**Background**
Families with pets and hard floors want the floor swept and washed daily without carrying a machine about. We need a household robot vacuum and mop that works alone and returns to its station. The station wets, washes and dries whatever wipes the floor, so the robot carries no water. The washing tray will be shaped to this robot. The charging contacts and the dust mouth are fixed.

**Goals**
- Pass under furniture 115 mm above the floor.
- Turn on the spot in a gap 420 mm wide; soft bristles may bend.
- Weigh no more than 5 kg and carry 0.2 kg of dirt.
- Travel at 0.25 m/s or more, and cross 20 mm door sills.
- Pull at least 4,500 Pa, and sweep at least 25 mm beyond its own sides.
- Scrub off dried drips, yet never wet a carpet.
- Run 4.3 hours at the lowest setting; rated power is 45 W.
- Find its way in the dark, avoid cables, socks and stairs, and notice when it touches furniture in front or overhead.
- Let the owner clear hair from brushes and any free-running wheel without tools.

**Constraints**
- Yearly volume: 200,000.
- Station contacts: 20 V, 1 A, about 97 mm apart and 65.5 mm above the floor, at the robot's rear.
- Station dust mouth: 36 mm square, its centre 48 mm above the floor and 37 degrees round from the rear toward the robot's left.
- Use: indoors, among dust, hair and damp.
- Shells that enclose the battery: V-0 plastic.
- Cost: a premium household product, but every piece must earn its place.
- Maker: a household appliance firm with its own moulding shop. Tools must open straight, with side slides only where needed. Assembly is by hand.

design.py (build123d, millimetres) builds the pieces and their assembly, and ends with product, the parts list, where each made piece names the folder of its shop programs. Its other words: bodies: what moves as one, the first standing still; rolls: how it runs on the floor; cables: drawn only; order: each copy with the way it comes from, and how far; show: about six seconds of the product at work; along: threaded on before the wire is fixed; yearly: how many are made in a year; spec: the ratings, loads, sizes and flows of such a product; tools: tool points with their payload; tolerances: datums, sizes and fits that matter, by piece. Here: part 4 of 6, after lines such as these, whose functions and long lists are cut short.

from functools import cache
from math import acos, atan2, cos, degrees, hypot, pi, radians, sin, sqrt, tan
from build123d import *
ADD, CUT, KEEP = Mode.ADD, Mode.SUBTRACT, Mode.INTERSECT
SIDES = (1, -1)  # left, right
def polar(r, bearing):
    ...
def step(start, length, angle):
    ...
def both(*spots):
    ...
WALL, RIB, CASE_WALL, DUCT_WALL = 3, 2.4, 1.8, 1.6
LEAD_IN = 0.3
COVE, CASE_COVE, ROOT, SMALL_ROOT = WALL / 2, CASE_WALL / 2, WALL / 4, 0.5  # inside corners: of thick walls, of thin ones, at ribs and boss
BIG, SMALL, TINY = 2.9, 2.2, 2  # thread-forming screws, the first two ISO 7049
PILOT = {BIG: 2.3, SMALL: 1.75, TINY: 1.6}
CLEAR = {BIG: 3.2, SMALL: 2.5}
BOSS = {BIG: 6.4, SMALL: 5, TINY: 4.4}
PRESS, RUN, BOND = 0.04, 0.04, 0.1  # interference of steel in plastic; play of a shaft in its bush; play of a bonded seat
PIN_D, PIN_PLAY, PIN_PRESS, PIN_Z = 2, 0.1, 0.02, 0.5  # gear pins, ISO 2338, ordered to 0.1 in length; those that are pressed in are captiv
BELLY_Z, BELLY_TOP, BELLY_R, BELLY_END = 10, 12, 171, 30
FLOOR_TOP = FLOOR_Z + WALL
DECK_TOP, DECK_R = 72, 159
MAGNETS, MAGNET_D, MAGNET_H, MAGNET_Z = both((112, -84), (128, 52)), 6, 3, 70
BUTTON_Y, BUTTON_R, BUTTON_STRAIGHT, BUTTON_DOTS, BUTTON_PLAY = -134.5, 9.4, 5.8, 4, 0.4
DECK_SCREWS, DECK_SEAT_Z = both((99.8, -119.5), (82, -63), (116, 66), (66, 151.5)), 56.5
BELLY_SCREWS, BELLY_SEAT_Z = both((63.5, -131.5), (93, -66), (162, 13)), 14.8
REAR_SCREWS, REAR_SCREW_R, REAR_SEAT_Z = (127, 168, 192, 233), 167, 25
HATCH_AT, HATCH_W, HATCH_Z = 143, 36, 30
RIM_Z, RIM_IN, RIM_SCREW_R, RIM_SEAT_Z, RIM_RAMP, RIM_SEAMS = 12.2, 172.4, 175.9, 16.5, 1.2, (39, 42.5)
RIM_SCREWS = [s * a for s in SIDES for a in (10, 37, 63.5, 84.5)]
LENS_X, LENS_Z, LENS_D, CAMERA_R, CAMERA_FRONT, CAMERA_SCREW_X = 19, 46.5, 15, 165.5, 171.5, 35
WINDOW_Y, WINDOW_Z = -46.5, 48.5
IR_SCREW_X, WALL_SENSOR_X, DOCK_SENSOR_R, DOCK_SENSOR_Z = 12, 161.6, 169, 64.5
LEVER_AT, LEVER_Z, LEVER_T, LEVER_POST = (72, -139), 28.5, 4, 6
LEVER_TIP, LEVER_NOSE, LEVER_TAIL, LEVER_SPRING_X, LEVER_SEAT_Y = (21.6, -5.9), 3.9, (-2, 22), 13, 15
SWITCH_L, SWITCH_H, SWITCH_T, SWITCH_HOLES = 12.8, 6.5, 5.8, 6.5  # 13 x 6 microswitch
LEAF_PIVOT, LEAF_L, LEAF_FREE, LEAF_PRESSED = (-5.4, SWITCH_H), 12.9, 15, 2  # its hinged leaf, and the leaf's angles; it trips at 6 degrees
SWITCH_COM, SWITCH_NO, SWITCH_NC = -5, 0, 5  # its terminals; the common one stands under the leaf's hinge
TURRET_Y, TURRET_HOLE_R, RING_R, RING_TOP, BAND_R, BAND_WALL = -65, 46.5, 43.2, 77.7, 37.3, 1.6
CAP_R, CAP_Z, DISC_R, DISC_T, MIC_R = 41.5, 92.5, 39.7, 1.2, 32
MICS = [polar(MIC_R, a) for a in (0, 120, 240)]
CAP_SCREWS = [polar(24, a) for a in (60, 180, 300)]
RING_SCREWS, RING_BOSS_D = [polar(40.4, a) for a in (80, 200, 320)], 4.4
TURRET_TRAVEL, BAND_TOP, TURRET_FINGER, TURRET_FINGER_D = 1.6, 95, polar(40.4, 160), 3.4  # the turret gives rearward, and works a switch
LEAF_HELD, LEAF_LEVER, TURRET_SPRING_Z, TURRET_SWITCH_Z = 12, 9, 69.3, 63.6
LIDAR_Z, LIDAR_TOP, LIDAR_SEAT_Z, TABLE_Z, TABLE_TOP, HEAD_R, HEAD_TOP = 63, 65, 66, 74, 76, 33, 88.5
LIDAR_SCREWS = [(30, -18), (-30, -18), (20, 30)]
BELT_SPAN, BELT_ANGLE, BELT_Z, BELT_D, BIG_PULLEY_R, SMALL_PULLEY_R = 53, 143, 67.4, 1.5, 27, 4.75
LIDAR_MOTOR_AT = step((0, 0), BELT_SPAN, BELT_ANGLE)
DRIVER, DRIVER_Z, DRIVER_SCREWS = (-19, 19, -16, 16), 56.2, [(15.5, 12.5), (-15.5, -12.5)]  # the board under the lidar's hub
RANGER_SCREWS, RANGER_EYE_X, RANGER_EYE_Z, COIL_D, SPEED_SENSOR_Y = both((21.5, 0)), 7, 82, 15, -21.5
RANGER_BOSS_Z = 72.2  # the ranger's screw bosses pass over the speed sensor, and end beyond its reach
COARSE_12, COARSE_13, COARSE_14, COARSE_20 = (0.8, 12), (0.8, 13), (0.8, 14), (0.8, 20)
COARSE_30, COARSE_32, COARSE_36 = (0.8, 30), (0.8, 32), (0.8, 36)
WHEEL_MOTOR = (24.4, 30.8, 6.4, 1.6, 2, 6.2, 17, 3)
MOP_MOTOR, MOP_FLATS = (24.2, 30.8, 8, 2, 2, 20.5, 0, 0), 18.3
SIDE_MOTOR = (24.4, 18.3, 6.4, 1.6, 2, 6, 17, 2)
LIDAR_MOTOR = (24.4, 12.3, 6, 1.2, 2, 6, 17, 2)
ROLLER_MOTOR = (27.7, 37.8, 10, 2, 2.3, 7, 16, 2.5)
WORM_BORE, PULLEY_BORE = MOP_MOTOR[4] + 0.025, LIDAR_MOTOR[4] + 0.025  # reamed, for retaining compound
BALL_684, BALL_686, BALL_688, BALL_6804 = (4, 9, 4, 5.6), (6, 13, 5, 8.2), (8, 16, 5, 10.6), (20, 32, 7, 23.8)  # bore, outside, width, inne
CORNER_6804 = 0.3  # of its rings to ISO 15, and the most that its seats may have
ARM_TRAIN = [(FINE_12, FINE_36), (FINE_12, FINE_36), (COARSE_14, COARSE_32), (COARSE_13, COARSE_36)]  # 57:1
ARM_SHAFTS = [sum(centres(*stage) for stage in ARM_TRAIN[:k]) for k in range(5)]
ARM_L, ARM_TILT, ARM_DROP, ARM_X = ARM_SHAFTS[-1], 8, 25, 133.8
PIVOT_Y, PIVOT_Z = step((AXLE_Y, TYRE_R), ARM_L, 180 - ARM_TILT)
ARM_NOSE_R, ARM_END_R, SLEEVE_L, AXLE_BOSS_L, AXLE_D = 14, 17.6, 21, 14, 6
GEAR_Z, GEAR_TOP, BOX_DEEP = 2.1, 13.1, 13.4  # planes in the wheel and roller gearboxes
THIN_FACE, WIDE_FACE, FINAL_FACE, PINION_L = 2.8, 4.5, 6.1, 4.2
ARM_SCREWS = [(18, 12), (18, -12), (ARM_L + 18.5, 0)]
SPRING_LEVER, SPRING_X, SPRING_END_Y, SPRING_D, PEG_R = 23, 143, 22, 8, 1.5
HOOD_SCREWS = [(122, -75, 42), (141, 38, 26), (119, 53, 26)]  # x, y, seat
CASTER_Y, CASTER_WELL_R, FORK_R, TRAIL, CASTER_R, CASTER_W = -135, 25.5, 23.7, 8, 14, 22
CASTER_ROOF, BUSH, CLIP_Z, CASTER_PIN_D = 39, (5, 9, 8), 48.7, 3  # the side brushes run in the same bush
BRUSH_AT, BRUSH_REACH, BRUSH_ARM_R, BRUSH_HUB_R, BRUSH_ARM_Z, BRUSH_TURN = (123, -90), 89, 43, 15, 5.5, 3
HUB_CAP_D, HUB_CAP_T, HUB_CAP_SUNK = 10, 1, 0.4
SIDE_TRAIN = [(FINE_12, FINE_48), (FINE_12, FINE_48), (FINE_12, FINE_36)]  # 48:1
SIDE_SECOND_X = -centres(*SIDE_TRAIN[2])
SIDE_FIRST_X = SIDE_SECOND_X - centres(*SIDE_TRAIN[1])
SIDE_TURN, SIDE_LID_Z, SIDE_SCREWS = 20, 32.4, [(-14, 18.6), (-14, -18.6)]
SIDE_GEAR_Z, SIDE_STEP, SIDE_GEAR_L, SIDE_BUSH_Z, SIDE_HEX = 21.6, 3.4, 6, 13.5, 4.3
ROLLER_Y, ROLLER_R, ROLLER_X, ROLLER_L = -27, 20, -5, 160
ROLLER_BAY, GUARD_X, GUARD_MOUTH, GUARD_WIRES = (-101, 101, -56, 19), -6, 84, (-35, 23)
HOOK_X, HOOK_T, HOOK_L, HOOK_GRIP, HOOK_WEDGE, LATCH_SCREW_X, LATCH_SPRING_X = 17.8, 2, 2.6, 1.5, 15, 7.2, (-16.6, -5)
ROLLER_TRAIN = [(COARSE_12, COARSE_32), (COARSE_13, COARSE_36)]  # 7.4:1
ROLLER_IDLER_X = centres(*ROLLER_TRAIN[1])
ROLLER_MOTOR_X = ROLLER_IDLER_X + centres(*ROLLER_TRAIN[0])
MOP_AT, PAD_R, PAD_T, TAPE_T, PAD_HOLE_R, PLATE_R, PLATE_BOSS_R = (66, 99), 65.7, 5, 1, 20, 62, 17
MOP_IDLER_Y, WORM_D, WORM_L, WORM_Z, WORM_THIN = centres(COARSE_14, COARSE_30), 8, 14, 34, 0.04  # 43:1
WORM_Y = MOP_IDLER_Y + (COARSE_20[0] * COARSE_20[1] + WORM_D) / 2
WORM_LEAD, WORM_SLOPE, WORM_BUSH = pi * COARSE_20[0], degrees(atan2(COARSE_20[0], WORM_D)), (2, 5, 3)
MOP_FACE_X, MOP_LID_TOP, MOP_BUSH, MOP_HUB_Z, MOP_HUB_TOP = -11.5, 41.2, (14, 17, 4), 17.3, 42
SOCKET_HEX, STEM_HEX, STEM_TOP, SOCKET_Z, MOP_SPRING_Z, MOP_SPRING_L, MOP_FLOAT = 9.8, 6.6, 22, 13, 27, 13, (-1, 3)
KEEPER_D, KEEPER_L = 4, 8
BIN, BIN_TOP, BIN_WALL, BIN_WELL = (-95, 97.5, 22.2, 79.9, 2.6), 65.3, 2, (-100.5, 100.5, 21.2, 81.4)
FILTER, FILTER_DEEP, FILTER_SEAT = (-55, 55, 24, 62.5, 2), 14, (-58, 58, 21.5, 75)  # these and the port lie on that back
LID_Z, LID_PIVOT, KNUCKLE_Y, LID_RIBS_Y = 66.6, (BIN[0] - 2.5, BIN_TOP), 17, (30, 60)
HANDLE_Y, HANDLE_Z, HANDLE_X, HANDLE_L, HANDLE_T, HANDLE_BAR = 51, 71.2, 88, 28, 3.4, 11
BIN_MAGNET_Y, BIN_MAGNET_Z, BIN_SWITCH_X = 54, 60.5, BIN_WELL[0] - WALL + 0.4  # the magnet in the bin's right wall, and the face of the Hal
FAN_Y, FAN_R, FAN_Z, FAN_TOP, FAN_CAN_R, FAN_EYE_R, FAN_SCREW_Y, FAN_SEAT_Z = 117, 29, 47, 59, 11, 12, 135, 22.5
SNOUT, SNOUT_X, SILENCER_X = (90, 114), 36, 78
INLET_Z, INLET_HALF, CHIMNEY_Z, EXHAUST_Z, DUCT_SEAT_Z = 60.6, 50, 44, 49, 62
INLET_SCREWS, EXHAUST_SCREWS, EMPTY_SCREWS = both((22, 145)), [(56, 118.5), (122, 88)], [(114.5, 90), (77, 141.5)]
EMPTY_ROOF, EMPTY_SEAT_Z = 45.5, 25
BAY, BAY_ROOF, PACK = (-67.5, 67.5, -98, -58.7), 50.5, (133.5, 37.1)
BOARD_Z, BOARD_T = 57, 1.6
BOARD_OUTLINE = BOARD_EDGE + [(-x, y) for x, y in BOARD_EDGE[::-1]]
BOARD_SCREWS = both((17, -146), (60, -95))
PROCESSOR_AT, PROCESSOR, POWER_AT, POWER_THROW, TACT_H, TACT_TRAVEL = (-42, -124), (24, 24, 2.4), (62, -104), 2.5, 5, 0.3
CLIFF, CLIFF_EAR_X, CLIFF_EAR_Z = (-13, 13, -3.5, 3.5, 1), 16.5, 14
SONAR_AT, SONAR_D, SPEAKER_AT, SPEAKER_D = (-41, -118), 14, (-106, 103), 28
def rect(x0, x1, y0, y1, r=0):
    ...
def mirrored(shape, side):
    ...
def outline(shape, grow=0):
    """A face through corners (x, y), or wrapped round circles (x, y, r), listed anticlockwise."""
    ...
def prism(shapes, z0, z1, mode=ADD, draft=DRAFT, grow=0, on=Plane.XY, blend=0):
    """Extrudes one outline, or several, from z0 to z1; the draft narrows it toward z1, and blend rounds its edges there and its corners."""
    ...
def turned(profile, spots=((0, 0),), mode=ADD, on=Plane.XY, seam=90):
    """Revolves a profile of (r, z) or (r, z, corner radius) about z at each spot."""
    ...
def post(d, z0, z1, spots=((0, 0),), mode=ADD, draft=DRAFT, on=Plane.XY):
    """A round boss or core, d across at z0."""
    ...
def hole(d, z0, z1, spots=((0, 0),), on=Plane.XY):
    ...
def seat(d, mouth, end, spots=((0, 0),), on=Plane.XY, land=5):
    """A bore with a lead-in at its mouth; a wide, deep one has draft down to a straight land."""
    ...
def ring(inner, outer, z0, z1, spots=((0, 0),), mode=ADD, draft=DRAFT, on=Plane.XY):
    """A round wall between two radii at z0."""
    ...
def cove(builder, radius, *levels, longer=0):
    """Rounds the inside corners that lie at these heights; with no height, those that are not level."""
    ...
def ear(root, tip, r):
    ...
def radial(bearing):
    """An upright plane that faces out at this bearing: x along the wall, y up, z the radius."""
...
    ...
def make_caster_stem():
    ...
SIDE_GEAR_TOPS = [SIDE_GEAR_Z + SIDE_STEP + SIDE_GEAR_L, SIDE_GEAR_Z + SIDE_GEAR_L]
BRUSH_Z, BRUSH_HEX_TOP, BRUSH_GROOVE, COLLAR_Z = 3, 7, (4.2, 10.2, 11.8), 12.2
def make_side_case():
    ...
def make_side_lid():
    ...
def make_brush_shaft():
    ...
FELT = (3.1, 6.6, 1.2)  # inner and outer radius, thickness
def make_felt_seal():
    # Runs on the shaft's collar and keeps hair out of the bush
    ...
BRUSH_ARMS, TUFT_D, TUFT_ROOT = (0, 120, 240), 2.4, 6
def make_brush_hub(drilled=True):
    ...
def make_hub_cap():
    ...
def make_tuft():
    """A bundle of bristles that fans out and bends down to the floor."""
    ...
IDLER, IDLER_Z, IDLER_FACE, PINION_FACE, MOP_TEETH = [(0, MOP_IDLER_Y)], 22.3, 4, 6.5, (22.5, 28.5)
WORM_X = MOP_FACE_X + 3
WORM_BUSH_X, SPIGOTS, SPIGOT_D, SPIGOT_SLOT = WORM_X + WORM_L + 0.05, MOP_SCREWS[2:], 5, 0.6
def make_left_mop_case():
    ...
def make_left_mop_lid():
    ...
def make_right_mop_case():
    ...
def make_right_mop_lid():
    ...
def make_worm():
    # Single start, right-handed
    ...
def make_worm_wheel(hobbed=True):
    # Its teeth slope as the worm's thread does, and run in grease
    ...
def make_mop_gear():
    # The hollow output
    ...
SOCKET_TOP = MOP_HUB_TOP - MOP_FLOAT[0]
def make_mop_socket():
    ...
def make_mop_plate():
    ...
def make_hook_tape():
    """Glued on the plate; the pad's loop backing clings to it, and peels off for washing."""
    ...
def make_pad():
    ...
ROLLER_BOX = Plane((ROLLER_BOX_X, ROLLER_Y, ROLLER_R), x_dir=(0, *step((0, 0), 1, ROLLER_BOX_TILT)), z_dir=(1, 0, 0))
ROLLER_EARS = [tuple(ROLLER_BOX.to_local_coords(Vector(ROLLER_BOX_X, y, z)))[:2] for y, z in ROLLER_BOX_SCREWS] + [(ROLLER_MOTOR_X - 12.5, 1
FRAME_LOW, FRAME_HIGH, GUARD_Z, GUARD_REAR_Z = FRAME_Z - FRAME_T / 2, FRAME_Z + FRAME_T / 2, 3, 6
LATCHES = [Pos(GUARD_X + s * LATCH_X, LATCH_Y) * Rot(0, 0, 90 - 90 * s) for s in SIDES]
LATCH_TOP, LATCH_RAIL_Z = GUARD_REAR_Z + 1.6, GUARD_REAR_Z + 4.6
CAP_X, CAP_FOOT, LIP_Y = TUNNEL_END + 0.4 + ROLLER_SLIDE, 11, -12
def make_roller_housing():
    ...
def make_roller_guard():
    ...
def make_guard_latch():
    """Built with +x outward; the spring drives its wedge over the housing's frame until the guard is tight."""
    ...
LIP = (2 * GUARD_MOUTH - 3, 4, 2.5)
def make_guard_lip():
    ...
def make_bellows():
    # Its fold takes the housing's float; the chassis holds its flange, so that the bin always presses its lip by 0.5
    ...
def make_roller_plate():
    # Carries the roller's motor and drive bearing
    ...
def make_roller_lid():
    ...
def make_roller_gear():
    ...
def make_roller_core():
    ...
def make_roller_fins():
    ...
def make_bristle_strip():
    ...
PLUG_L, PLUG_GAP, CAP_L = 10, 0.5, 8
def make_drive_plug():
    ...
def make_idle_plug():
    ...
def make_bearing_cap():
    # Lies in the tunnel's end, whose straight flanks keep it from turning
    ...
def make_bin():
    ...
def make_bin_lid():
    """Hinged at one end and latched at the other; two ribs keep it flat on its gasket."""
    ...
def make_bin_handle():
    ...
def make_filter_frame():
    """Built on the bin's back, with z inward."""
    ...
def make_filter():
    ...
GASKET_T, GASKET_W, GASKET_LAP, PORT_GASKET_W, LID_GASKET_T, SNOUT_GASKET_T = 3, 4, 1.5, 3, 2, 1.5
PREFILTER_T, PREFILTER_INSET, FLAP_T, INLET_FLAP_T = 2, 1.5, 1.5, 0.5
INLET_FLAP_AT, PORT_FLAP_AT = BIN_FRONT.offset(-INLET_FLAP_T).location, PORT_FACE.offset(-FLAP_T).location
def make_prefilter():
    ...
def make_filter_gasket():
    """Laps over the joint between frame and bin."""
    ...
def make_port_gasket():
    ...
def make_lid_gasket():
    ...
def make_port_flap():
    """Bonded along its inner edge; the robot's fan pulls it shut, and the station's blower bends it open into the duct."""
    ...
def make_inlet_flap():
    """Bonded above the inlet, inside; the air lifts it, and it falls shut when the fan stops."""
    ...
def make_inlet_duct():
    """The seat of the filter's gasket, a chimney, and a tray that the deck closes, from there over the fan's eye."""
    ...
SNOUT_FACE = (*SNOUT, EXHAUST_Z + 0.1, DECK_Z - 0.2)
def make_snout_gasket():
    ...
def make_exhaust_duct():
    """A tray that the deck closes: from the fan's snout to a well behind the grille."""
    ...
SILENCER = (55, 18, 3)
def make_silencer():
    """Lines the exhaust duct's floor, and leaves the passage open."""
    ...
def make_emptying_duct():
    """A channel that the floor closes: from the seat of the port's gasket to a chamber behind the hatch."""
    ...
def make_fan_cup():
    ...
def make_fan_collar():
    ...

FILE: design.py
# ---------------------------------------------------------------- lidar


def make_lidar_base():
    bore, _, width, inner = BALL_6804
    with BuildPart() as base:
        prism([[(0, 0, BIG_PULLEY_R - 1), (*LIDAR_MOTOR_AT, 14)]] + [ear((0, 0), at, 4) for at in LIDAR_SCREWS], LIDAR_Z, LIDAR_TOP, draft=0)
        post(inner - 0.6, LIDAR_TOP, LIDAR_SEAT_Z, draft=5)
        turned([(0, LIDAR_SEAT_Z), ((bore - BOND / 2) / 2, LIDAR_SEAT_Z), (bore / 2 - BOND, LIDAR_SEAT_Z + width - 1),
                (bore / 2 - LEAD_IN, LIDAR_SEAT_Z + width), (0, LIDAR_SEAT_Z + width)])
        seat(COIL_D + 0.1, LIDAR_SEAT_Z + width, LIDAR_SEAT_Z + width - 3)
        post(COIL_D - 1, LIDAR_SEAT_Z + width, LIDAR_Z, mode=CUT, draft=1)
        hole(CLEAR[SMALL], LIDAR_Z, LIDAR_TOP, LIDAR_SCREWS)
        hole(LIDAR_MOTOR[2] + 0.1, LIDAR_Z, LIDAR_TOP, [LIDAR_MOTOR_AT])
        hole(LIDAR_MOTOR[7] + 0.3, LIDAR_Z, LIDAR_TOP, [step(LIDAR_MOTOR_AT, s * LIDAR_MOTOR[6] / 2, BELT_ANGLE) for s in SIDES])
        hole(3, LIDAR_Z, LIDAR_TOP, [(0, SPEED_SENSOR_Y)])  # lead of the speed sensor
        post(BOSS[SMALL], LIDAR_Z, DRIVER_Z + BOARD_T, DRIVER_SCREWS)
        cove(base, SMALL_ROOT, LIDAR_Z, LIDAR_TOP)
        cove(base, CORNER_6804, LIDAR_SEAT_Z)
        seat(PILOT[SMALL], DRIVER_Z + BOARD_T, LIDAR_Z + 0.6, DRIVER_SCREWS)
    return base.part


def pulley_rim(r):
    """From the lower to the upper flange of a groove whose cord runs at this radius."""
    floor, rim = r - BELT_D / 2, r + BELT_D / 2
    return [(rim, BELT_Z - 2), (rim, BELT_Z - 1.3), (floor, BELT_Z - 0.6), (floor, BELT_Z + 0.6), (rim, BELT_Z + 1.3), (rim, BELT_Z + 1.8)]


def make_turntable():
    _, outside, width, _ = BALL_6804
    with BuildPart() as table:
        turned([(COIL_D / 2 + 0.05, TABLE_Z), (BIG_PULLEY_R - 2.3, TABLE_Z), (BIG_PULLEY_R - 2.2, BELT_Z - 2), *pulley_rim(BIG_PULLEY_R),
                (BIG_PULLEY_R - 0.4, BELT_Z + 1.9), (BIG_PULLEY_R - 0.3, TABLE_Z),
                (HEAD_R, TABLE_Z), (HEAD_R, TABLE_TOP), (HEAD_R - 1.7, TABLE_TOP, SMALL_ROOT), (HEAD_R - 1.8, TABLE_TOP + 1.5), (HEAD_R - 3, TABLE_TOP + 1.5),
                (HEAD_R - 3.1, TABLE_TOP, SMALL_ROOT), (COIL_D / 2 + 0.05, TABLE_TOP)])
        ring(outside / 2 - 1.5, outside / 2 + 1.9, TABLE_Z, LIDAR_SEAT_Z)
        cove(table, ROOT, TABLE_Z)
        seat(outside + BOND, LIDAR_SEAT_Z, LIDAR_SEAT_Z + width, land=2.5)
        cove(table, CORNER_6804, LIDAR_SEAT_Z + width)
        prism(rect(-1.5, 1.5, -19, 0), TABLE_TOP, TABLE_TOP - 0.9, CUT, 0)  # way for the coil's leads
        post(4.4, TABLE_Z, RANGER_BOSS_Z, RANGER_SCREWS)
        seat(PILOT[SMALL], TABLE_TOP, RANGER_BOSS_Z, RANGER_SCREWS)
        prism([outline_on(Rot(0, 0, 15 + 30 * k), rect(20, 23, -0.7, 0.7 if k else 1.7)) for k in range(12)], TABLE_Z, TABLE_Z - 4.5)  # counted by the speed sensor; the wide one marks zero
    return table.part


def make_lidar_head():
    with BuildPart() as head:
        turned([(HEAD_R - 1.6, TABLE_TOP, SMALL_ROOT), (HEAD_R, TABLE_TOP), (HEAD_R - 0.15, HEAD_TOP, 1), (0, HEAD_TOP), (0, HEAD_TOP - 1.6),
                (HEAD_R - 1.75, HEAD_TOP - 1.6, ROOT)], seam=0)
        hole(7.5, -40, -20, both((RANGER_EYE_X, RANGER_EYE_Z)), Plane.XZ)
    return head.part


def make_lidar_pulley():
    with BuildPart() as pulley:
        turned([(0, BELT_Z - 2), *pulley_rim(SMALL_PULLEY_R), (0, BELT_Z + 1.8)])
        hole(PULLEY_BORE, BELT_Z - 2, BELT_Z + 2)
    return pulley.part


def make_belt():
    with BuildPart() as belt:
        path = Pos(0, 0, BELT_Z) * outline([(0, 0, BIG_PULLEY_R), (*LIDAR_MOTOR_AT, SMALL_PULLEY_R)]).outer_wire()
        with BuildSketch(Plane(path @ 0, z_dir=path % 0)):
            Circle(BELT_D / 2)
        sweep(path=path)
    return belt.part


# ---------------------------------------------------------------- board

SPREADER = (56, 34, 2, 7.5)  # length, width, thickness, height of its fins


def make_main_board():
    with BuildPart() as board:
        with BuildSketch() as plan:
            Polygon(*BOARD_OUTLINE, align=None)
            with Locations(BOARD_SCREWS):
                Circle(2.7 / 2, mode=CUT)
            with Locations((BATTERY_LEAD[0], -83.2)):  # peg of the battery's socket
                Circle(3 / 2, mode=CUT)
        extrude(amount=BOARD_T)
    return board.part


def make_lidar_board():
    with BuildPart() as board:
        prism(rect(*DRIVER), 0, BOARD_T, draft=0)
        hole(2.7, 0, BOARD_T, DRIVER_SCREWS)
    return board.part


def make_spreader():
    length, width, t, high = SPREADER
    with BuildPart() as plate:
        with BuildSketch(Plane.YZ):
            with Locations((0, high)):
                RectangleRounded(width, 2 * high, 2 * t)
                RectangleRounded(width - 2 * t, 2 * (high - t), t, mode=CUT)
            Rectangle(2 * width, 2 * high, mode=KEEP)
        extrude(amount=length / 2, both=True)
    return plate.part


# ---------------------------------------------------------------- bought parts


def screw(d, length, head, high, point):
    with BuildPart() as part:
        turned([(0, -length), (0.3 if point > 1 else d / 2 - point, -length), (d / 2, point - length), (d / 2, 0), (head / 2, 0),
                (head / 2, high * 0.55), (head / 3, high), (0, high)])
        prism([rect(-0.55 * d, 0.55 * d, -d / 9, d / 9), rect(-d / 9, d / 9, -0.55 * d, 0.55 * d)], high * 0.35, high, CUT, 0)
    return part.part


def tapping_screw(d, length):
    return screw(d, length, *{BIG: (5.5, 2.41), SMALL: (4.2, 1.83)}[d], 0.8 * d)


def machine_screw(d, length):
    return screw(d, length, *{2: (4, 1.6), 2.5: (5, 2.1), 3: (5.6, 2.4)}[d], 0.12 * d)


def make_flange_screw(length=6.5):
    with BuildPart() as part:
        add(tapping_screw(SMALL, length))
        ring(1, 4.2, 0, 0.6, draft=0)
    return part.part


def rod(d, length, edge=0.2):
    with BuildPart() as part:
        turned([(0, 0), (d / 2 - edge, 0), (d / 2, edge), (d / 2, length - edge), (d / 2 - edge, length), (0, length)])
    return part.part


def bush(bore, outside, length):
    with BuildPart() as part:
        turned([(bore / 2, 0), (outside / 2 - 0.2, 0), (outside / 2, 0.2), (outside / 2, length - 0.2), (outside / 2 - 0.2, length),
                (bore / 2, length)])
    return part.part


def race(bore, outside, width, corner):
    with BuildPart() as part:
        turned([(d / 2, z, corner) for d, z in ((bore, 0), (outside, 0), (outside, width), (bore, width))])
    return part.part


def inner_ring(size, corner=0):
    return race(size[0], size[3], size[2], corner) if corner else bush(size[0], size[3], size[2])


def outer_ring(size, corner=0):
    return race(size[3] + 0.4, size[1], size[2], corner) if corner else bush(size[3] + 0.4, size[1], size[2])


def make_e_clip():
    with BuildPart() as clip:
        ring(CLIP_GROOVE / 2, CLIP_D / 2, 0, CLIP_T, draft=0)
        prism([(0, -1.65), (5, -2.7), (5, 2.7), (0, 1.65)], 0, CLIP_T, CUT, 0)
    return clip.part


def motor_can(motor, encoder=False, flats=0):
    d, length, boss, boss_h, shaft, _, spacing, thread = motor
    bore, room = shaft / 2 + 0.03, (flats or d) / 2 - 3
    with BuildPart() as can:
        turned([(bore, boss_h), (boss / 2, boss_h), (boss / 2, 0), (d / 2, 0, 0.8), (d / 2, -length), (bore, -length), (bore, 2 - length),
                (room, 2 - length), (room, -4), (bore, -4)])
        if flats:
            prism(rect(-flats / 2, flats / 2, -d, d), -length, boss_h, KEEP, 0)
        else:
            hole(thread, -3.5, 0, [(0, s * spacing / 2) for s in SIDES])
        if length > d / 2 + 1:  # terminals stand behind a long can, and beside a flat one
            prism([mirrored(rect(room - 1.2, room - 0.8, -1.2, 1.2), s) for s in SIDES], -length, -length - 2.5, draft=0)
        else:
            prism([rect(d / 2 - 1, d / 2 + 2, y - 0.8, y + 0.8) for y in (-2, 2)], 2 - length, 2.4 - length, draft=0)
        if encoder:
            ring(3, d / 2 - 1, -length, -length - 1.2, draft=0)
    return can.part


def motor_rotor(motor, encoder=False, flats=0):
    d, length, _, _, shaft, reach, _, _ = motor
    armature = (flats or d) / 2 - 3.5
    tail = [(0, -length - 3.1), (6, -length - 3.1), (6, -length - 1.6), (shaft / 2, -length - 1.6)] if encoder else [(0, -length),
            (shaft / 2, -length)]
    with BuildPart() as rotor:
        turned([*tail, (shaft / 2, 2.1 - length), (armature, 2.1 - length), (armature, -4.1), (shaft / 2, -4.1), (shaft / 2, reach - 0.2),
                (shaft / 2 - 0.2, reach), (0, reach)])
    return rotor.part


def make_fan():
    snout = rect(0, SNOUT_X - 1, SNOUT[0] - FAN_Y, SNOUT[1] - FAN_Y)
    with BuildPart() as fan:
        post(2 * FAN_CAN_R, FAN_SEAT_Z, FAN_Z, draft=0)
        post(6, FAN_SEAT_Z, FAN_Z, [(0, FAN_SCREW_Y - FAN_Y)], draft=0)
        turned([(0, FAN_Z), (FAN_R, FAN_Z, 2), (FAN_R, FAN_TOP, 2), (0, FAN_TOP)])
        prism(snout, EXHAUST_Z + 0.1, FAN_TOP - 0.1, draft=0)
        prism(rect(SNOUT_X - 1.5, SNOUT_X, SNOUT[0] - FAN_Y, SNOUT[1] - FAN_Y), *SNOUT_FACE[2:], draft=0)
        hole(2 * FAN_R - 3, FAN_Z + 1.5, FAN_TOP - 1.3)
        prism(rect(0, SNOUT_X, SNOUT[0] - FAN_Y + 2, SNOUT[1] - FAN_Y - 2), EXHAUST_Z + DUCT_WALL, FAN_TOP - 1.4, CUT, 0)
        hole(2 * FAN_EYE_R, FAN_Z + 2, FAN_TOP)
        hole(3.06, FAN_SEAT_Z + 2, FAN_Z + 2)
        hole(13, FAN_SEAT_Z + 6, FAN_Z - 4)
        hole(3, FAN_SEAT_Z, FAN_SEAT_Z + 8, [(0, FAN_SCREW_Y - FAN_Y)])
    return fan.part


def make_impeller():
    low, high = FAN_Z + 2, FAN_TOP - 1.8
    with BuildPart() as impeller:
        turned([(0, FAN_SEAT_Z + 2.1), (1.5, FAN_SEAT_Z + 2.1), (1.5, FAN_SEAT_Z + 6.1), (6, FAN_SEAT_Z + 6.1), (6, FAN_Z - 4.1), (1.5, FAN_Z - 4.1),
                (1.5, low), (23, low), (23, low + 1), (5, low + 1), (2, low + 4), (0, low + 4)])
        prism([ear(step((0, 0), 11, 40 * k), step((0, 0), 22, 40 * k - 45), 0.5) for k in range(9)], low + 1, high - 1, draft=0)
        ring(FAN_EYE_R, 23, high - 1, high, draft=0)
    return impeller.part


def make_battery():
    """Eight 18650 cells in a sleeve."""
    length, side = PACK
    cell = side / 4
    with BuildPart() as pack:
        prism([[(s * cell, side / 2 + t * cell, cell)] for s in SIDES for t in SIDES] + [rect(-side / 2 + 2, side / 2 - 2, 2, side - 2, 5)],
              -length / 2, length / 2, draft=0, grow=-0.02, on=Plane.YZ)
    return pack.part


BATTERY_PAD = (100, 30, 2)


def make_battery_pad():
    with BuildPart() as pad:
        prism(rect(-BATTERY_PAD[0] / 2, BATTERY_PAD[0] / 2, -BATTERY_PAD[1] / 2, BATTERY_PAD[1] / 2), 0, BATTERY_PAD[2], draft=0)
    return pad.part


def make_cliff_sensor():
    with BuildPart() as sensor:
        prism(rect(*CLIFF), 0, CLIFF_EAR_Z + 2, draft=0)
        prism(ear((10, 0), (CLIFF_EAR_X, 0), 2.8), CLIFF_EAR_Z, CLIFF_EAR_Z + 2, draft=0)
        prism(rect(-4, 4, -2, 2), CLIFF_EAR_Z + 2, CLIFF_EAR_Z + 6, draft=0)  # socket
        hole(CLEAR[SMALL], CLIFF_EAR_Z, CLIFF_EAR_Z + 2, [(CLIFF_EAR_X, 0)])
    return sensor.part


def make_ir_sensor():
    with BuildPart() as sensor:
        prism(rect(-15.5, 15.5, -4.5, 4.5, 1), -1.2, 0, draft=0)
        post(5, 0, 3, both((4, 0)), draft=2)
        prism(rect(-4, 4, -2, 2), -4.2, -1.2, draft=0)  # socket
        hole(CLEAR[SMALL], -1.2, 0, both((IR_SCREW_X, 0)))
    return sensor.part


def make_camera():
    with BuildPart() as camera:
        prism(rect(-38.5, 38.5, LENS_Z - 4, LENS_Z + 5, 1), CAMERA_R - 1.5, CAMERA_R, draft=0, on=Plane.XZ)
        prism(rect(-28, 28, LENS_Z - 4, LENS_Z + 5, 1), CAMERA_R, 167.6, draft=0, on=Plane.XZ)
        prism(rect(-29, 29, 32.5, 55.5, 2), 167.6, CAMERA_FRONT, draft=0, on=Plane.XZ)
        prism(rect(-4, 4, LENS_Z - 2, LENS_Z + 2), CAMERA_R - 4.5, CAMERA_R - 1.5, draft=0, on=Plane.XZ)  # socket
        hole(CLEAR[SMALL], 160, CAMERA_R, both((CAMERA_SCREW_X, LENS_Z)), Plane.XZ)
    return camera.part


def make_lens():
    with BuildPart() as lens:
        turned([(0, 0), (LENS_D / 2, 0), (LENS_D / 2, 2.8), (LENS_D / 2 - 1.2, 2.8), (LENS_D / 2 - 1.6, 1.8), (3.2, 1.8), (2.6, 2.4), (0, 2.7)])
    return lens.part


def make_lamp():
    with BuildPart() as lamp:
        turned([(0, 0), (LENS_D / 2, 0), (LENS_D / 2, 2.8), (LENS_D / 2 - 0.6, 2.8), (2.6, 1.6), (2.6, 0.8), (1.5, 0.8), (1.2, 1.5), (0, 1.8)])
    return lamp.part


def make_sonar():
    return rod(SONAR_D, 12, 0.5)


def make_speaker():
    with BuildPart() as speaker:
        turned([(0, 1.2), (SPEAKER_D / 2 - 2, 0.6), (SPEAKER_D / 2 - 2, 0), (SPEAKER_D / 2, 0), (SPEAKER_D / 2, 2.4), (7, 3.2), (7, 5), (0, 5)])
    return speaker.part


def make_switch():
    with BuildPart() as switch:
        prism([rect(-SWITCH_L / 2, SWITCH_L / 2, 0, SWITCH_H), rect(-2.6, -1, SWITCH_H, SWITCH_H + 0.3)], -SWITCH_T / 2, SWITCH_T / 2, draft=0)
        prism([rect(x - 0.45, x + 0.45, -2.5, 0) for x in (SWITCH_COM, SWITCH_NO, SWITCH_NC)], -0.2, 0.2, draft=0)
        hole(TINY + 0.1, -SWITCH_T, SWITCH_T, [SWITCH_PEG, SWITCH_SCREW])
        hole(1.25, -2.05, 2.05, [LEAF_PIVOT])
    return switch.part


def make_switch_leaf():
    with BuildPart() as leaf:
        prism([[(0, 0, 0.6)], rect(0, LEAF_L, 0.3, 0.6)], -2, 2, draft=0)
    return leaf.part


def make_tact_switch():
    with BuildPart() as switch:
        prism(rect(-3, 3, -3, 3), 0, 3.5, draft=0)
        hole(3.6, 2.3, 3.5)
    return switch.part


def make_tact_plunger():
    return rod(3.5, TACT_H - 2.6)


def make_power_switch():
    with BuildPart() as switch:
        prism(rect(-6.3, 6.3, -3.4, 3.4), 0, 6.5, draft=0)
        prism(rect(-2 - POWER_THROW, 2, -2.05, 2.05), 3, 6.5, CUT, 0)
    return switch.part


def make_power_knob():
    with BuildPart() as knob:
        prism(rect(-2, 2, -2, 2), 3, DECK_TOP + 0.8 - BOARD_Z - BOARD_T, draft=0)
    return knob.part

def make_processor():
    with BuildPart() as chip:
        prism(rect(-PROCESSOR[0] / 2, PROCESSOR[0] / 2, -PROCESSOR[1] / 2, PROCESSOR[1] / 2), 0, PROCESSOR[2], draft=0)
    return chip.part


def make_microphones():
    with BuildPart() as array:
        post(2 * CAP_R - 4.4, BAND_TOP, BAND_TOP + 1, draft=0)
        post(3.5, BAND_TOP + 1, BAND_TOP + 2.2, MICS, draft=0)
        hole(CLEAR[SMALL], BAND_TOP, BAND_TOP + 1, CAP_SCREWS)
        hole(6, BAND_TOP, BAND_TOP + 1)  # over the band's sprue
    return array.part


def make_ranger():
    with BuildPart() as ranger:
        prism(rect(-25, 25, -14, 14, 4), TABLE_TOP, TABLE_TOP + 1.4, draft=0)
        prism(rect(-13, 13, -8, 20, 1), TABLE_TOP + 1.4, HEAD_TOP - 2.4, draft=0)
        post(7, -20, -28, both((RANGER_EYE_X, RANGER_EYE_Z)), draft=0, on=Plane.XZ)
        post(3, TABLE_TOP, TABLE_TOP - 2.5, draft=0)  # infrared sender, which shines down through both coils
        hole(CLEAR[SMALL], TABLE_TOP, TABLE_TOP + 1.4, RANGER_SCREWS)
    return ranger.part


def make_coil():
    return bush(5, COIL_D, 2.5)


def make_speed_sensor():
    with BuildPart() as sensor:
        prism(rect(-3.5, 3.5, -2.2, 2.2), LIDAR_TOP, LIDAR_TOP + 3.4, draft=0)
    return sensor.part


def make_bin_switch():
    with BuildPart() as switch:
        prism(rect(BIN_SWITCH_X - 2, BIN_SWITCH_X, BIN_MAGNET_Y - 2, BIN_MAGNET_Y + 2), BIN_MAGNET_Z - 2.5, BIN_MAGNET_Z + 2.5, draft=0)
    return switch.part


# ---------------------------------------------------------------- places


def meshed(train, towards, first=0):
    """The angles at which the shafts of a train stand in mesh; towards: the way from each shaft to the next."""
    angles = [first]
    for ((_, small), (_, large)), toward in zip(train, towards):
        angles.append(toward + 180 + 180 / large - (angles[-1] - toward) * small / large)
    return [Rot(0, 0, angle) for angle in angles]


def down(spots, z, on=Pos()):
    return [on * Pos(x, y, z) for x, y, *_ in spots]


def up(spots, z, on=Pos()):
    return [place * OVER for place in down(spots, z, on)]


def motor_screws(motor, place):
    return down([(0, s * motor[6] / 2) for s in SIDES], CASE_WALL, place)


def on_shaft(motor):
    return Pos(0, 0, motor[5] - PINION_L)


OVER, ALONG_X, ALONG_Y = Rot(180, 0, 0), Rot(0, 90, 0), Rot(-90, 0, 0)
AT_TURRET, AT_FAN, AT_CASTER, AT_BOARD = Pos(0, TURRET_Y), Pos(0, FAN_Y), Pos(0, CASTER_Y), Pos(0, 0, BOARD_Z + BOARD_T)
ARMS = [Plane((s * ARM_X, PIVOT_Y, PIVOT_Z), x_dir=(0, *step((0, 0), 1, -ARM_TILT)), z_dir=(s, 0, 0)).location for s in SIDES]
ARM_MESH = meshed(ARM_TRAIN, (0, 0, 0, 0))
AXLES = [arm * Pos(ARM_L, 0) for arm in ARMS]
AXLE_BEARINGS = [axle * Pos(0, 0, z) for axle in AXLES for z in (CASE_WALL - BALL_686[2], -AXLE_BOSS_L)]
SIDE_BOXES = [side_box(s) for s in SIDES]
SIDE_MESH = meshed(SIDE_TRAIN, (180, 0, 0))
SIDE_MOTORS = [box * Pos(SIDE_SECOND_X, 0, SIDE_LID_Z + CASE_WALL) * OVER for box in SIDE_BOXES]
BRUSHES = [Pos(s * BRUSH_AT[0], BRUSH_AT[1]) * Rot(0, 0, s * BRUSH_TURN) for s in SIDES]
MOP_MOTORS = [mop_box(s) * Pos(s * MOP_FACE_X, WORM_Y, WORM_Z) * Rot(0, s * 90, 0) for s in SIDES]
MOP_MESH = meshed([(COARSE_14, COARSE_30)], (-90,), 90)
MOPS = [mop_box(s) * MOP_MESH[1] for s in SIDES]
ROLLER_MESH = meshed(ROLLER_TRAIN, (180, 180))
ROLLER_MOTOR_PLACE, ROLLER_IDLER = (ROLLER_BOX.location * Pos(x, 0) for x in (ROLLER_MOTOR_X, ROLLER_IDLER_X))
ROLLER, ROLLER_END = (Pos(x, ROLLER_Y, ROLLER_R) * ALONG_X for x in (ROLLER_X, CAP_X))
LIDAR_MOTOR_PLACE = AT_TURRET * Pos(*LIDAR_MOTOR_AT, LIDAR_Z) * Rot(0, 0, BELT_ANGLE + 90)
LEVERS = [flipped(s) * Pos(*LEVER_AT, s * LEVER_Z) for s in SIDES]
IR_SENSORS = [radial(s * 90).location * Pos(s * WINDOW_Y, WINDOW_Z, WALL_SENSOR_X)
              for s in SIDES] + [radial(180).location * Pos(0, DOCK_SENSOR_Z, DOCK_SENSOR_R)]
BAY_MIDDLE = Pos(0, (BAY[2] + BAY[3]) / 2, BELLY_TOP)
LEVER_SPRINGS = [Pos(s * (LEVER_AT[0] + LEVER_SPRING_X), LEVER_AT[1] + LEVER_SEAT_Y - LEVER_SPRING[2], LEVER_Z) * ALONG_Y for s in SIDES]
COIL_Z = LIDAR_SEAT_Z + BALL_6804[2] - 3
TURRET_SPRING = Pos(0, TONGUE_Y, TURRET_SPRING_Z) * ALONG_Y
ARM_SPRINGS = [Pos(s * SPRING_X, SPRING_FRONT, PIVOT_Z + SPRING_LEVER) * ALONG_Y for s in SIDES]
MOP_SPRINGS = [mop * Pos(0, 0, MOP_SPRING_Z) for mop in MOPS]
LATCH_SPRINGS = [latch * Pos(LATCH_SPRING_X[0], 0, LATCH_TOP + LATCH_SPRING[0] / 2 + 0.05) * ALONG_X for latch in LATCHES]
SWITCH_SCREWS = [Pos(*spot(place, *SWITCH_SCREW), place.position.Z + SWITCH_T / 2) for place in BUMP_SWITCHES + LIFT_SWITCHES]
SWITCH_SCREWS += up([SWITCH_SCREW], -SWITCH_T / 2, TURRET_SWITCH)

if __name__ == "__main__":
    big_screw, long_big_screw, small_screw, long_small_screw = tapping_screw(BIG, 9.5), tapping_screw(BIG, 13), tapping_screw(SMALL,
            6.5), tapping_screw(SMALL, 9.5)
    assembly = Compound(children=[
        make_chassis(),  # Chassis-1
        make_bottom_cover(),  # Bottom cover-1
        *[at * big_screw for at in up(BELLY_SCREWS, BELLY_SEAT_Z)],  # Bottom screw
        make_deck(),  # Deck-1
        *[at * big_screw for at in up(DECK_SCREWS, DECK_SEAT_Z - WALL)],  # Deck screw
        make_top_cover(),  # Top cover-1
        *[at * rod(MAGNET_D, MAGNET_H) for at in down(MAGNETS, MAGNET_Z)],  # Cover magnet
        *[at * rod(MAGNET_D, MAGNET_H) for at in down(MAGNETS, MAGNET_Z - MAGNET_H)],  # Deck magnet
        make_button(),  # Button-1
        make_rear_wall(),  # Rear wall-1
        *[at * big_screw for at in down([polar(REAR_SCREW_R, a) for a in REAR_SCREWS], REAR_SEAT_Z + WALL)],  # Rear screw
        Rot(0, 0, HATCH_AT) * make_hatch(),  # Hatch-1
        make_rear_strip(),  # Rear strip-1
        *[contact_place(s) * make_charging_contact() for s in SIDES],  # Charging contact
        # Bumper
        make_bumper(),  # Bumper-1
        make_bumper_rim(),  # Bumper rim-1
        *[at * small_screw for at in up([polar(RIM_SCREW_R, a) for a in RIM_SCREWS], RIM_SEAT_Z)],  # Rim screw
        make_bezel(),  # Bezel-1
        make_pane(),  # Pane-1
        make_camera(),  # Camera-1
        Plane.XZ.location * Pos(LENS_X, LENS_Z, CAMERA_FRONT) * make_lens(),  # Lens-1
        Plane.XZ.location * Pos(-LENS_X, LENS_Z, CAMERA_FRONT) * make_lamp(),  # Lamp-1
        *[at * small_screw for at in up(both((CAMERA_SCREW_X, LENS_Z)), CAMERA_R - 1.5, Plane.XZ.location)],  # Camera screw
        make_left_window(),  # Left window-1
        make_right_window(),  # Right window-1
        *[at * make_ir_sensor() for at in IR_SENSORS],  # Infrared sensor
        *[at * small_screw for sensor in IR_SENSORS for at in up(both((IR_SCREW_X, 0)), -1.2, sensor)],  # Sensor screw
        *[at * make_bumper_lever() for at in LEVERS],  # Bumper lever
        *[at * make_flange_screw() for at in down(both(LEVER_AT), LEVER_Z + LEVER_T / 2 + 0.2)],  # Lever screw
        *[at * make_lever_spring() for at in [*LEVER_SPRINGS, TURRET_SPRING]],  # Lever spring
        *[at * make_switch() for at in BUMP_SWITCHES],  # Bumper switch
        *[at * Pos(LEAF_PIVOT) * Rot(0, 0, LEAF_PRESSED) * make_switch_leaf() for at in BUMP_SWITCHES],  # Bumper switch leaf
        # Turret and lidar
        AT_TURRET * make_turret_ring(),  # Turret ring-1
        AT_TURRET * make_turret_band(),  # Turret band-1
        AT_TURRET * make_turret_cap(),  # Turret cap-1
        AT_TURRET * make_turret_disc(),  # Turret disc-1
        AT_TURRET * make_microphones(),  # Microphone array-1
        *[at * make_flange_screw() for at in up(RING_SCREWS, RING_SEAT_Z, AT_TURRET)],  # Ring screw
        *[at * small_screw for at in up(CAP_SCREWS, BAND_TOP - BAND_WALL, AT_TURRET)],  # Cap screw
        TURRET_SWITCH * make_switch(),  # Turret switch-1
        TURRET_SWITCH * Pos(LEAF_PIVOT) * Rot(0, 0, LEAF_HELD) * make_switch_leaf(),  # Turret switch leaf-1
        AT_TURRET * make_lidar_base(),  # Lidar base-1
        *[at * small_screw for at in down(LIDAR_SCREWS, LIDAR_TOP, AT_TURRET)],  # Lidar screw
        AT_TURRET * Pos(0, 0, DRIVER_Z) * make_lidar_board(),  # Lidar board-1
        *[at * small_screw for at in up(DRIVER_SCREWS, DRIVER_Z, AT_TURRET)],  # Lidar board screw
        AT_TURRET * Pos(0, 0, LIDAR_SEAT_Z) * inner_ring(BALL_6804, CORNER_6804),  # Lidar bearing inner-1
        AT_TURRET * Pos(0, 0, LIDAR_SEAT_Z) * outer_ring(BALL_6804, CORNER_6804),  # Lidar bearing outer-1
        AT_TURRET * make_turntable(),  # Turntable-1
        AT_TURRET * make_lidar_head(),  # Lidar head-1
        AT_TURRET * make_ranger(),  # Laser ranger-1
        *[at * small_screw for at in down(RANGER_SCREWS, TABLE_TOP + 1.4, AT_TURRET)],  # Ranger screw
        *[AT_TURRET * Pos(0, 0, z) * make_coil() for z in (COIL_Z, TABLE_TOP - 2.5)],  # Induction coil
        AT_TURRET * Pos(0, SPEED_SENSOR_Y) * make_speed_sensor(),  # Speed sensor-1
        LIDAR_MOTOR_PLACE * motor_can(LIDAR_MOTOR),  # Lidar motor-1
        LIDAR_MOTOR_PLACE * motor_rotor(LIDAR_MOTOR),  # Lidar rotor-1
        *[Pos(0, 0, LIDAR_TOP - LIDAR_Z - CASE_WALL) * at * machine_screw(2, 5) for at in motor_screws(LIDAR_MOTOR, LIDAR_MOTOR_PLACE)],  # Lidar motor screw
        AT_TURRET * Pos(*LIDAR_MOTOR_AT) * make_lidar_pulley(),  # Lidar pulley-1
        AT_TURRET * make_belt(),  # Lidar belt-1
        # Drive wheels
        *[arm * make_wheel_arm() for arm in ARMS],  # Wheel arm
        ARMS[0] * make_left_arm_cover(),  # Left arm cover-1
        ARMS[1] * make_right_arm_cover(),  # Right arm cover-1
        *[at * small_screw for arm in ARMS for at in down(ARM_SCREWS, BOX_DEEP + CASE_WALL, arm)],  # Arm screw
        *[arm * motor_can(WHEEL_MOTOR, True) for arm in ARMS],  # Wheel motor
        *[arm * motor_rotor(WHEEL_MOTOR, True) for arm in ARMS],  # Wheel rotor
        *[at * machine_screw(3, 4) for arm in ARMS for at in motor_screws(WHEEL_MOTOR, arm)],  # Wheel motor screw
        *[at * make_fine_pinion() for at in [arm * on_shaft(WHEEL_MOTOR) for arm in ARMS] + [motor * on_shaft(SIDE_MOTOR) for motor in SIDE_MOTORS]],  # Fine pinion
        *[arm * Pos(ARM_SHAFTS[1], 0, GEAR_Z) * ARM_MESH[1] * make_first_gear() for arm in ARMS],  # First gear
        *[arm * Pos(ARM_SHAFTS[2], 0, SECOND_Z) * ARM_MESH[2] * make_second_gear() for arm in ARMS],  # Second gear
        *[at * make_third_gear() for at in [arm * Pos(ARM_SHAFTS[3], 0, GEAR_TOP) * ARM_MESH[3] * OVER for arm in ARMS] + [ROLLER_IDLER * Pos(0, 0, GEAR_Z) * ROLLER_MESH[1]]],  # Third gear
        *[axle * ARM_MESH[4] * make_axle_gear() for axle in AXLES],  # Axle gear
        *[at * rod(PIN_D, 14) for arm in ARMS for at in down(ARM_PINS[:2], PIN_Z, arm)],  # Arm pin
        *[at * rod(PIN_D, LONG_PIN_L) for arm in ARMS for at in down(ARM_PINS[2:], LONG_PIN_Z, arm)],  # Long arm pin
        *[at * inner_ring(BALL_686) for at in AXLE_BEARINGS],  # Axle bearing inner
        *[at * outer_ring(BALL_686) for at in AXLE_BEARINGS],  # Axle bearing outer
        *[axle * make_axle() for axle in AXLES],  # Axle
        *[axle * make_wheel() for axle in AXLES],  # Wheel
        *[axle * make_tyre() for axle in AXLES],  # Tyre
        make_left_hood(),  # Left hood-1
        make_right_hood(),  # Right hood-1
        *[Pos(s * x, y, z + 2) * big_screw for s in SIDES for x, y, z in HOOD_SCREWS],  # Hood screw
        *[at * make_arm_spring() for at in ARM_SPRINGS],  # Arm spring
        *[at * make_switch() for at in LIFT_SWITCHES],  # Lift switch
        *[at * Pos(LEAF_PIVOT) * Rot(0, 0, LEAF_FREE) * make_switch_leaf() for at in LIFT_SWITCHES],  # Lift switch leaf
        *[at * machine_screw(TINY, 10) for at in SWITCH_SCREWS],  # Switch screw
        # Caster
        AT_CASTER * make_caster_fork(),  # Caster fork-1
        AT_CASTER * Pos(0, TRAIL, CASTER_R) * ALONG_X * make_caster_roller(),  # Caster roller-1
        AT_CASTER * Pos(0, TRAIL, CASTER_R) * ALONG_X * make_caster_pin(),  # Caster pin-1
        AT_CASTER * make_caster_stem(),  # Caster stem-1
        AT_CASTER * Pos(0, 0, CASTER_ROOF) * bush(*BUSH),  # Caster bush-1
        AT_CASTER * Pos(0, 0, CLIP_Z) * make_e_clip(),  # Caster clip-1
        # Side brushes
        *[box * make_side_case() for box in SIDE_BOXES],  # Side case
        *[box * make_side_lid() for box in SIDE_BOXES],  # Side lid
        *[at * long_big_screw for at in down(SIDE_BOSSES, SIDE_LID_Z + CASE_WALL)],  # Side screw
        *[at * motor_can(SIDE_MOTOR) for at in SIDE_MOTORS],  # Side motor
        *[at * motor_rotor(SIDE_MOTOR) for at in SIDE_MOTORS],  # Side rotor
        *[at * machine_screw(2, 4) for motor in SIDE_MOTORS for at in motor_screws(SIDE_MOTOR, motor)],  # Side motor screw
        *[box * Pos(x, 0, z) * turn * OVER * make_side_gear() for box in SIDE_BOXES for x, z, turn in zip((SIDE_FIRST_X, SIDE_SECOND_X), SIDE_GEAR_TOPS, SIDE_MESH[1:])],  # Side gear
        *[box * Pos(SIDE_FIRST_X, 0, FLOOR_TOP + PIN_Z) * rod(PIN_D, 12) for box in SIDE_BOXES],  # Long side pin
        *[box * Pos(SIDE_SECOND_X, 0, SIDE_GEAR_TOPS[1] - 10) * rod(PIN_D, 10) for box in SIDE_BOXES],  # Short side pin
        *[box * SIDE_MESH[3] * make_brush_gear() for box in SIDE_BOXES],  # Brush gear
        *[box * Pos(0, 0, SIDE_BUSH_Z) * bush(*BUSH) for box in SIDE_BOXES],  # Side bush
        *[at * make_brush_shaft() for at in BRUSHES],  # Brush shaft
        *[box * Pos(0, 0, SIDE_BUSH_Z - FELT[2]) * make_felt_seal() for box in SIDE_BOXES],  # Felt seal
        *[at * make_brush_hub() for at in BRUSHES],  # Brush hub
        *[at * Pos(0, 0, BRUSH_Z + HUB_CAP_SUNK - HUB_CAP_T) * make_hub_cap() for at in BRUSHES],  # Hub cap
        *[at * Rot(0, 0, bearing) * make_tuft() for at in BRUSHES for bearing in BRUSH_ARMS],  # Tuft

        # Mops
        mop_box(1) * make_left_mop_case(),  # Left mop case-1
        mop_box(1) * make_left_mop_lid(),  # Left mop lid-1
        mop_box(-1) * make_right_mop_case(),  # Right mop case-1
        mop_box(-1) * make_right_mop_lid(),  # Right mop lid-1
        *[at * long_big_screw for at in down(MOP_BOSSES, WORM_Z + 2)],  # Mop screw
        *[at * motor_can(MOP_MOTOR, False, MOP_FLATS) for at in MOP_MOTORS],  # Mop motor
        *[at * motor_rotor(MOP_MOTOR, False, MOP_FLATS) for at in MOP_MOTORS],  # Mop rotor
        *[at * Pos(0, 0, WORM_X - MOP_FACE_X) * Rot(0, 0, 360 * WORM_X / WORM_LEAD - 90) * make_worm() for at in MOP_MOTORS],  # Worm
        *[at * Pos(0, 0, WORM_BUSH_X - MOP_FACE_X) * bush(*WORM_BUSH) for at in MOP_MOTORS],  # Worm bush
        *[mop_box(s) * Pos(0, MOP_IDLER_Y, WORM_Z + IDLER_FACE / 2) * MOP_MESH[0] * OVER * make_worm_wheel() for s in SIDES],  # Worm wheel
        *[mop_box(s) * Pos(0, MOP_IDLER_Y, FLOOR_TOP + PIN_Z) * rod(PIN_D, 20) for s in SIDES],  # Mop pin
        *[mop * make_mop_gear() for mop in MOPS],  # Mop gear
        *[mop * Pos(0, 0, z) * bush(*MOP_BUSH) for mop in MOPS for z in (MOP_HUB_Z, MOP_LID_TOP - MOP_BUSH[2] - 0.2)],  # Mop bush
        *[mop * make_mop_socket() for mop in MOPS],  # Mop socket
        *[mop * Pos(0, 0, SOCKET_TOP) * make_flange_screw() for mop in MOPS],  # Socket screw
        *[at * make_mop_spring() for at in MOP_SPRINGS],  # Mop spring
        *[mop * Pos(0, 0, STEM_TOP) * rod(MAGNET_D, MAGNET_H) for mop in MOPS],  # Socket magnet
        *[mop * Pos(0, 0, STEM_TOP - KEEPER_L) * rod(KEEPER_D, KEEPER_L, 0.4) for mop in MOPS],  # Keeper pin
        *[mop * make_mop_plate() for mop in MOPS],  # Mop plate
        *[mop * Pos(0, 0, PAD_T) * make_hook_tape() for mop in MOPS],  # Hook tape
        *[mop * make_pad() for mop in MOPS],  # Pad
        # Roller
        make_roller_housing(),  # Roller housing-1
        make_roller_guard(),  # Roller guard-1
        *[at * make_guard_latch() for at in LATCHES],  # Guard latch
        *[at * make_latch_spring() for at in LATCH_SPRINGS],  # Latch spring
        *[at * Pos(LATCH_SCREW_X, 0, LATCH_RAIL_Z + 0.15) * make_flange_screw(4.5) for at in LATCHES],  # Latch screw
        Pos(GUARD_X, LIP_Y, GUARD_Z - LIP[2]) * make_guard_lip(),  # Guard lip-1
        make_bellows(),  # Bellows-1
        ROLLER_BOX.location * make_roller_plate(),  # Roller plate-1
        ROLLER_BOX.location * make_roller_lid(),  # Roller lid-1
        *[at * long_small_screw for at in down(ROLLER_EARS[:2], 2 * CASE_WALL, ROLLER_BOX.location)],  # Roller drive screw
        ROLLER_BOX.location * Pos(*ROLLER_EARS[2], 2 * CASE_WALL) * small_screw,  # Roller lid screw-1
        ROLLER_MOTOR_PLACE * motor_can(ROLLER_MOTOR),  # Roller motor-1
        ROLLER_MOTOR_PLACE * motor_rotor(ROLLER_MOTOR),  # Roller rotor-1
        *[at * machine_screw(2.5, 4) for at in motor_screws(ROLLER_MOTOR, ROLLER_MOTOR_PLACE)],  # Roller motor screw
        ROLLER_MOTOR_PLACE * on_shaft(ROLLER_MOTOR) * make_roller_pinion(),  # Roller pinion-1
        ROLLER_IDLER * Pos(0, 0, PIN_Z) * rod(PIN_D, 14),  # Roller pin-1
        ROLLER_BOX.location * ROLLER_MESH[2] * make_roller_gear(),  # Roller gear-1
        ROLLER_BOX.location * Pos(0, 0, -BALL_688[2]) * inner_ring(BALL_688),  # Drive bearing inner-1
        ROLLER_BOX.location * Pos(0, 0, -BALL_688[2]) * outer_ring(BALL_688),  # Drive bearing outer-1
        ROLLER * make_roller_core(),  # Roller core-1
        ROLLER * make_roller_fins(),  # Roller fins-1
        *[ROLLER * Rot(0, 0, 60 + 120 * k) * make_bristle_strip() for k in range(3)],  # Bristle strip
        ROLLER_BOX.location * Pos(0, 0, -BALL_688[2] - PLUG_GAP) * ROLLER_MESH[2] * OVER * make_drive_plug(),  # Drive plug-1
        ROLLER_END * Pos(0, 0, CAP_L + PLUG_GAP) * make_idle_plug(),  # Idle plug-1
        ROLLER_END * Pos(0, 0, CAP_L - BALL_684[2]) * rod(BALL_684[0], 12, 0.4),  # Idle pin-1
        ROLLER_END * Pos(0, 0, CAP_L - BALL_684[2]) * inner_ring(BALL_684),  # Idle bearing inner-1
        ROLLER_END * Pos(0, 0, CAP_L - BALL_684[2]) * outer_ring(BALL_684),  # Idle bearing outer-1
        ROLLER_END * Rot(0, 0, 90) * make_bearing_cap(),  # Bearing cap-1
        # Bin and air path
        make_bin(),  # Bin-1
        Pos(BIN[0] - BOND - MAGNET_H, BIN_MAGNET_Y, BIN_MAGNET_Z) * ALONG_X * rod(MAGNET_D, MAGNET_H),  # Bin magnet-1
        make_bin_lid(),  # Bin lid-1
        Pos(0, 0, LID_Z - LID_GASKET_T) * make_lid_gasket(),  # Lid gasket-1
        *[Pos(LID_PIVOT[0], HANDLE_Y + s * KNUCKLE_Y - 5, BIN_TOP) * ALONG_Y * rod(PIN_D, 10) for s in SIDES],  # Lid pin
        make_bin_handle(),  # Bin handle-1
        *[Pos(s * (HANDLE_X + 1) - 5, HANDLE_Y, HANDLE_Z) * ALONG_X * rod(PIN_D, 10) for s in SIDES],  # Handle pin
        BIN_BACK.location * make_filter_frame(),  # Filter frame-1
        BIN_BACK.location * make_filter(),  # Filter-1
        BIN_BACK.offset(FILTER_DEEP - PREFILTER_T).location * make_prefilter(),  # Prefilter-1
        BIN_BACK.offset(-GASKET_T).location * make_filter_gasket(),  # Filter gasket-1
        INLET_FLAP_AT * make_inlet_flap(),  # Inlet flap-1
        PORT_FLAP_AT * make_port_flap(),  # Port flap-1
        PORT_FACE.offset(-GASKET_T).location * make_port_gasket(),  # Port gasket-1
        make_inlet_duct(),  # Inlet duct-1
        make_exhaust_duct(),  # Exhaust duct-1
        *[at * small_screw for at in up(INLET_SCREWS + EXHAUST_SCREWS, DUCT_SEAT_Z - DUCT_WALL)],  # Duct screw
        Pos(SILENCER_X - SILENCER[0] / 2, SNOUT[0] + DUCT_WALL + ROOT + 0.4, EXHAUST_Z + DUCT_WALL) * make_silencer(),  # Silencer-1
        make_emptying_duct(),  # Emptying duct-1
        *[at * small_screw for at in down(EMPTY_SCREWS, EMPTY_SEAT_Z + 2)],  # Channel screw
        AT_FAN * make_fan(),  # Fan-1
        AT_FAN * make_impeller(),  # Impeller-1
        AT_FAN * make_fan_cup(),  # Fan cup-1
        AT_FAN * Pos(0, 0, FAN_TOP) * make_fan_collar(),  # Fan collar-1
        Plane.YZ.offset(SNOUT_X).location * make_snout_gasket(),  # Snout gasket-1
        Pos(0, FAN_SCREW_Y, FAN_SEAT_Z - 2) * OVER * machine_screw(3, 8),  # Fan screw-1
        # Electrics
        BAY_MIDDLE * make_battery(),  # Battery-1
        BAY_MIDDLE * Pos(0, 0, PACK[1]) * make_battery_pad(),  # Battery pad-1
        Pos(0, 0, BOARD_Z) * make_main_board(),  # Main board-1
        *[at * small_screw for at in down(BOARD_SCREWS, 0, AT_BOARD)],  # Board screw
        AT_BOARD * Pos(*PROCESSOR_AT) * make_processor(),  # Processor module-1
        AT_BOARD * Pos(*PROCESSOR_AT, PROCESSOR[2]) * make_spreader(),  # Heat spreader-1
        AT_BOARD * Pos(0, BUTTON_Y) * make_tact_switch(),  # Start switch-1
        AT_BOARD * Pos(0, BUTTON_Y, 2.6) * make_tact_plunger(),  # Start plunger-1
        AT_BOARD * Pos(*POWER_AT) * make_power_switch(),  # Power switch-1
        AT_BOARD * Pos(*POWER_AT) * make_power_knob(),  # Power knob-1
        *[at * make_cliff_sensor() for at in CLIFF_PLACES],  # Cliff sensor
        *[at * Pos(CLIFF_EAR_X, 0, CLIFF_EAR_Z + 2) * small_screw for at in CLIFF_PLACES],  # Cliff screw
        Pos(*SONAR_AT, BELLY_Z + 0.3) * make_sonar(),  # Carpet sensor-1
        Pos(*SPEAKER_AT, FLOOR_TOP) * make_speaker(),  # Speaker-1
        make_bin_switch(),  # Bin switch-1
    ])

# ---------------------------------------------------------------- product

WHITE, GREY, BLACK, IVORY = "#f3f3f5 plastic", "#55565c plastic", "black plastic", "#ece7d8 plastic"
POM, FILLED, RUBBER = "acetal (POM)", "PA6-GF30", "rubber NR"
BLOWER, CAMERA = "brushless fan motor 14.4 V 30 W with impeller, 36000 rpm, 5000 Pa, driver and speed pulse", "wide-angle camera module 960p, 3.3 V, with lamp and keyed socket"
MICROSWITCH, TACT_SWITCH, SLIDE_SWITCH = "subminiature microswitch with hinged lever, 13 x 6, 0.25 N, 1 A", "tact switch, 6 mm square, 12 V 50 mA", "slide switch SPDT, 12.7 x 6.9, 28 V 6 A"
UP, DOWN, FRONT, BACK, LEFT, RIGHT = [0, 0, 1], [0, 0, -1], [0, -1, 0], [0, 1, 0], [1, 0, 0], [-1, 0, 0]


def made(material, finish, *names, **more):
    return {name: {"folder": name.lower().replace(" ", "_"), "material": material, "finish": finish, **more} for name in names}


def bought(what, *names, **more):
    return {name: {"bought": what, **more} for name in names}


def unit(what, name, material, finish, grams, **more):
    return bought(what, name, material=material, finish=finish, grams=grams, **more)


def forming(head, d, length, grams, *names):
    thread = {"male": True, "d": d, "pitch": -1, "from": [0, 0, 0], "to": [0, 0, -length]}
    return bought(f"{head} thread-forming screw {d} x {length}", *names, material="steel", finish="zinc steel", grams=grams, threads=[thread])


def motor(what, name, sizes, grams):
    spacing, d = sizes[6:]
    threads = [{"male": False, "d": d, "pitch": {2: 0.4, 2.5: 0.45, 3: 0.5}[d], "from": [0, s * spacing / 2, 0], "to": [0, s * spacing / 2, -3.5]}
               for s in SIDES if d]
    return unit(what, f"{name} motor", "steel", "zinc steel", round(0.65 * grams), threads=threads) | unit(what, f"{name} rotor", "steel", "steel",
            round(0.35 * grams))


def held(at, under, over, *names, **more):
    """The limits of the round face through this point, on its size as drawn."""
    return {name: {"features": [{"at": list(at), "size": [under, over], **more}]} for name in names}


def copies(name, count, module=1):
    """The copies that belong to one module, where each has count of them."""
    return [f"{name}-{count * (module - 1) + k + 1}" for k in range(count)]


def point(place, x=0, y=0, z=0):
    return [round(v, 2) for v in (place * Pos(x, y, z)).position]
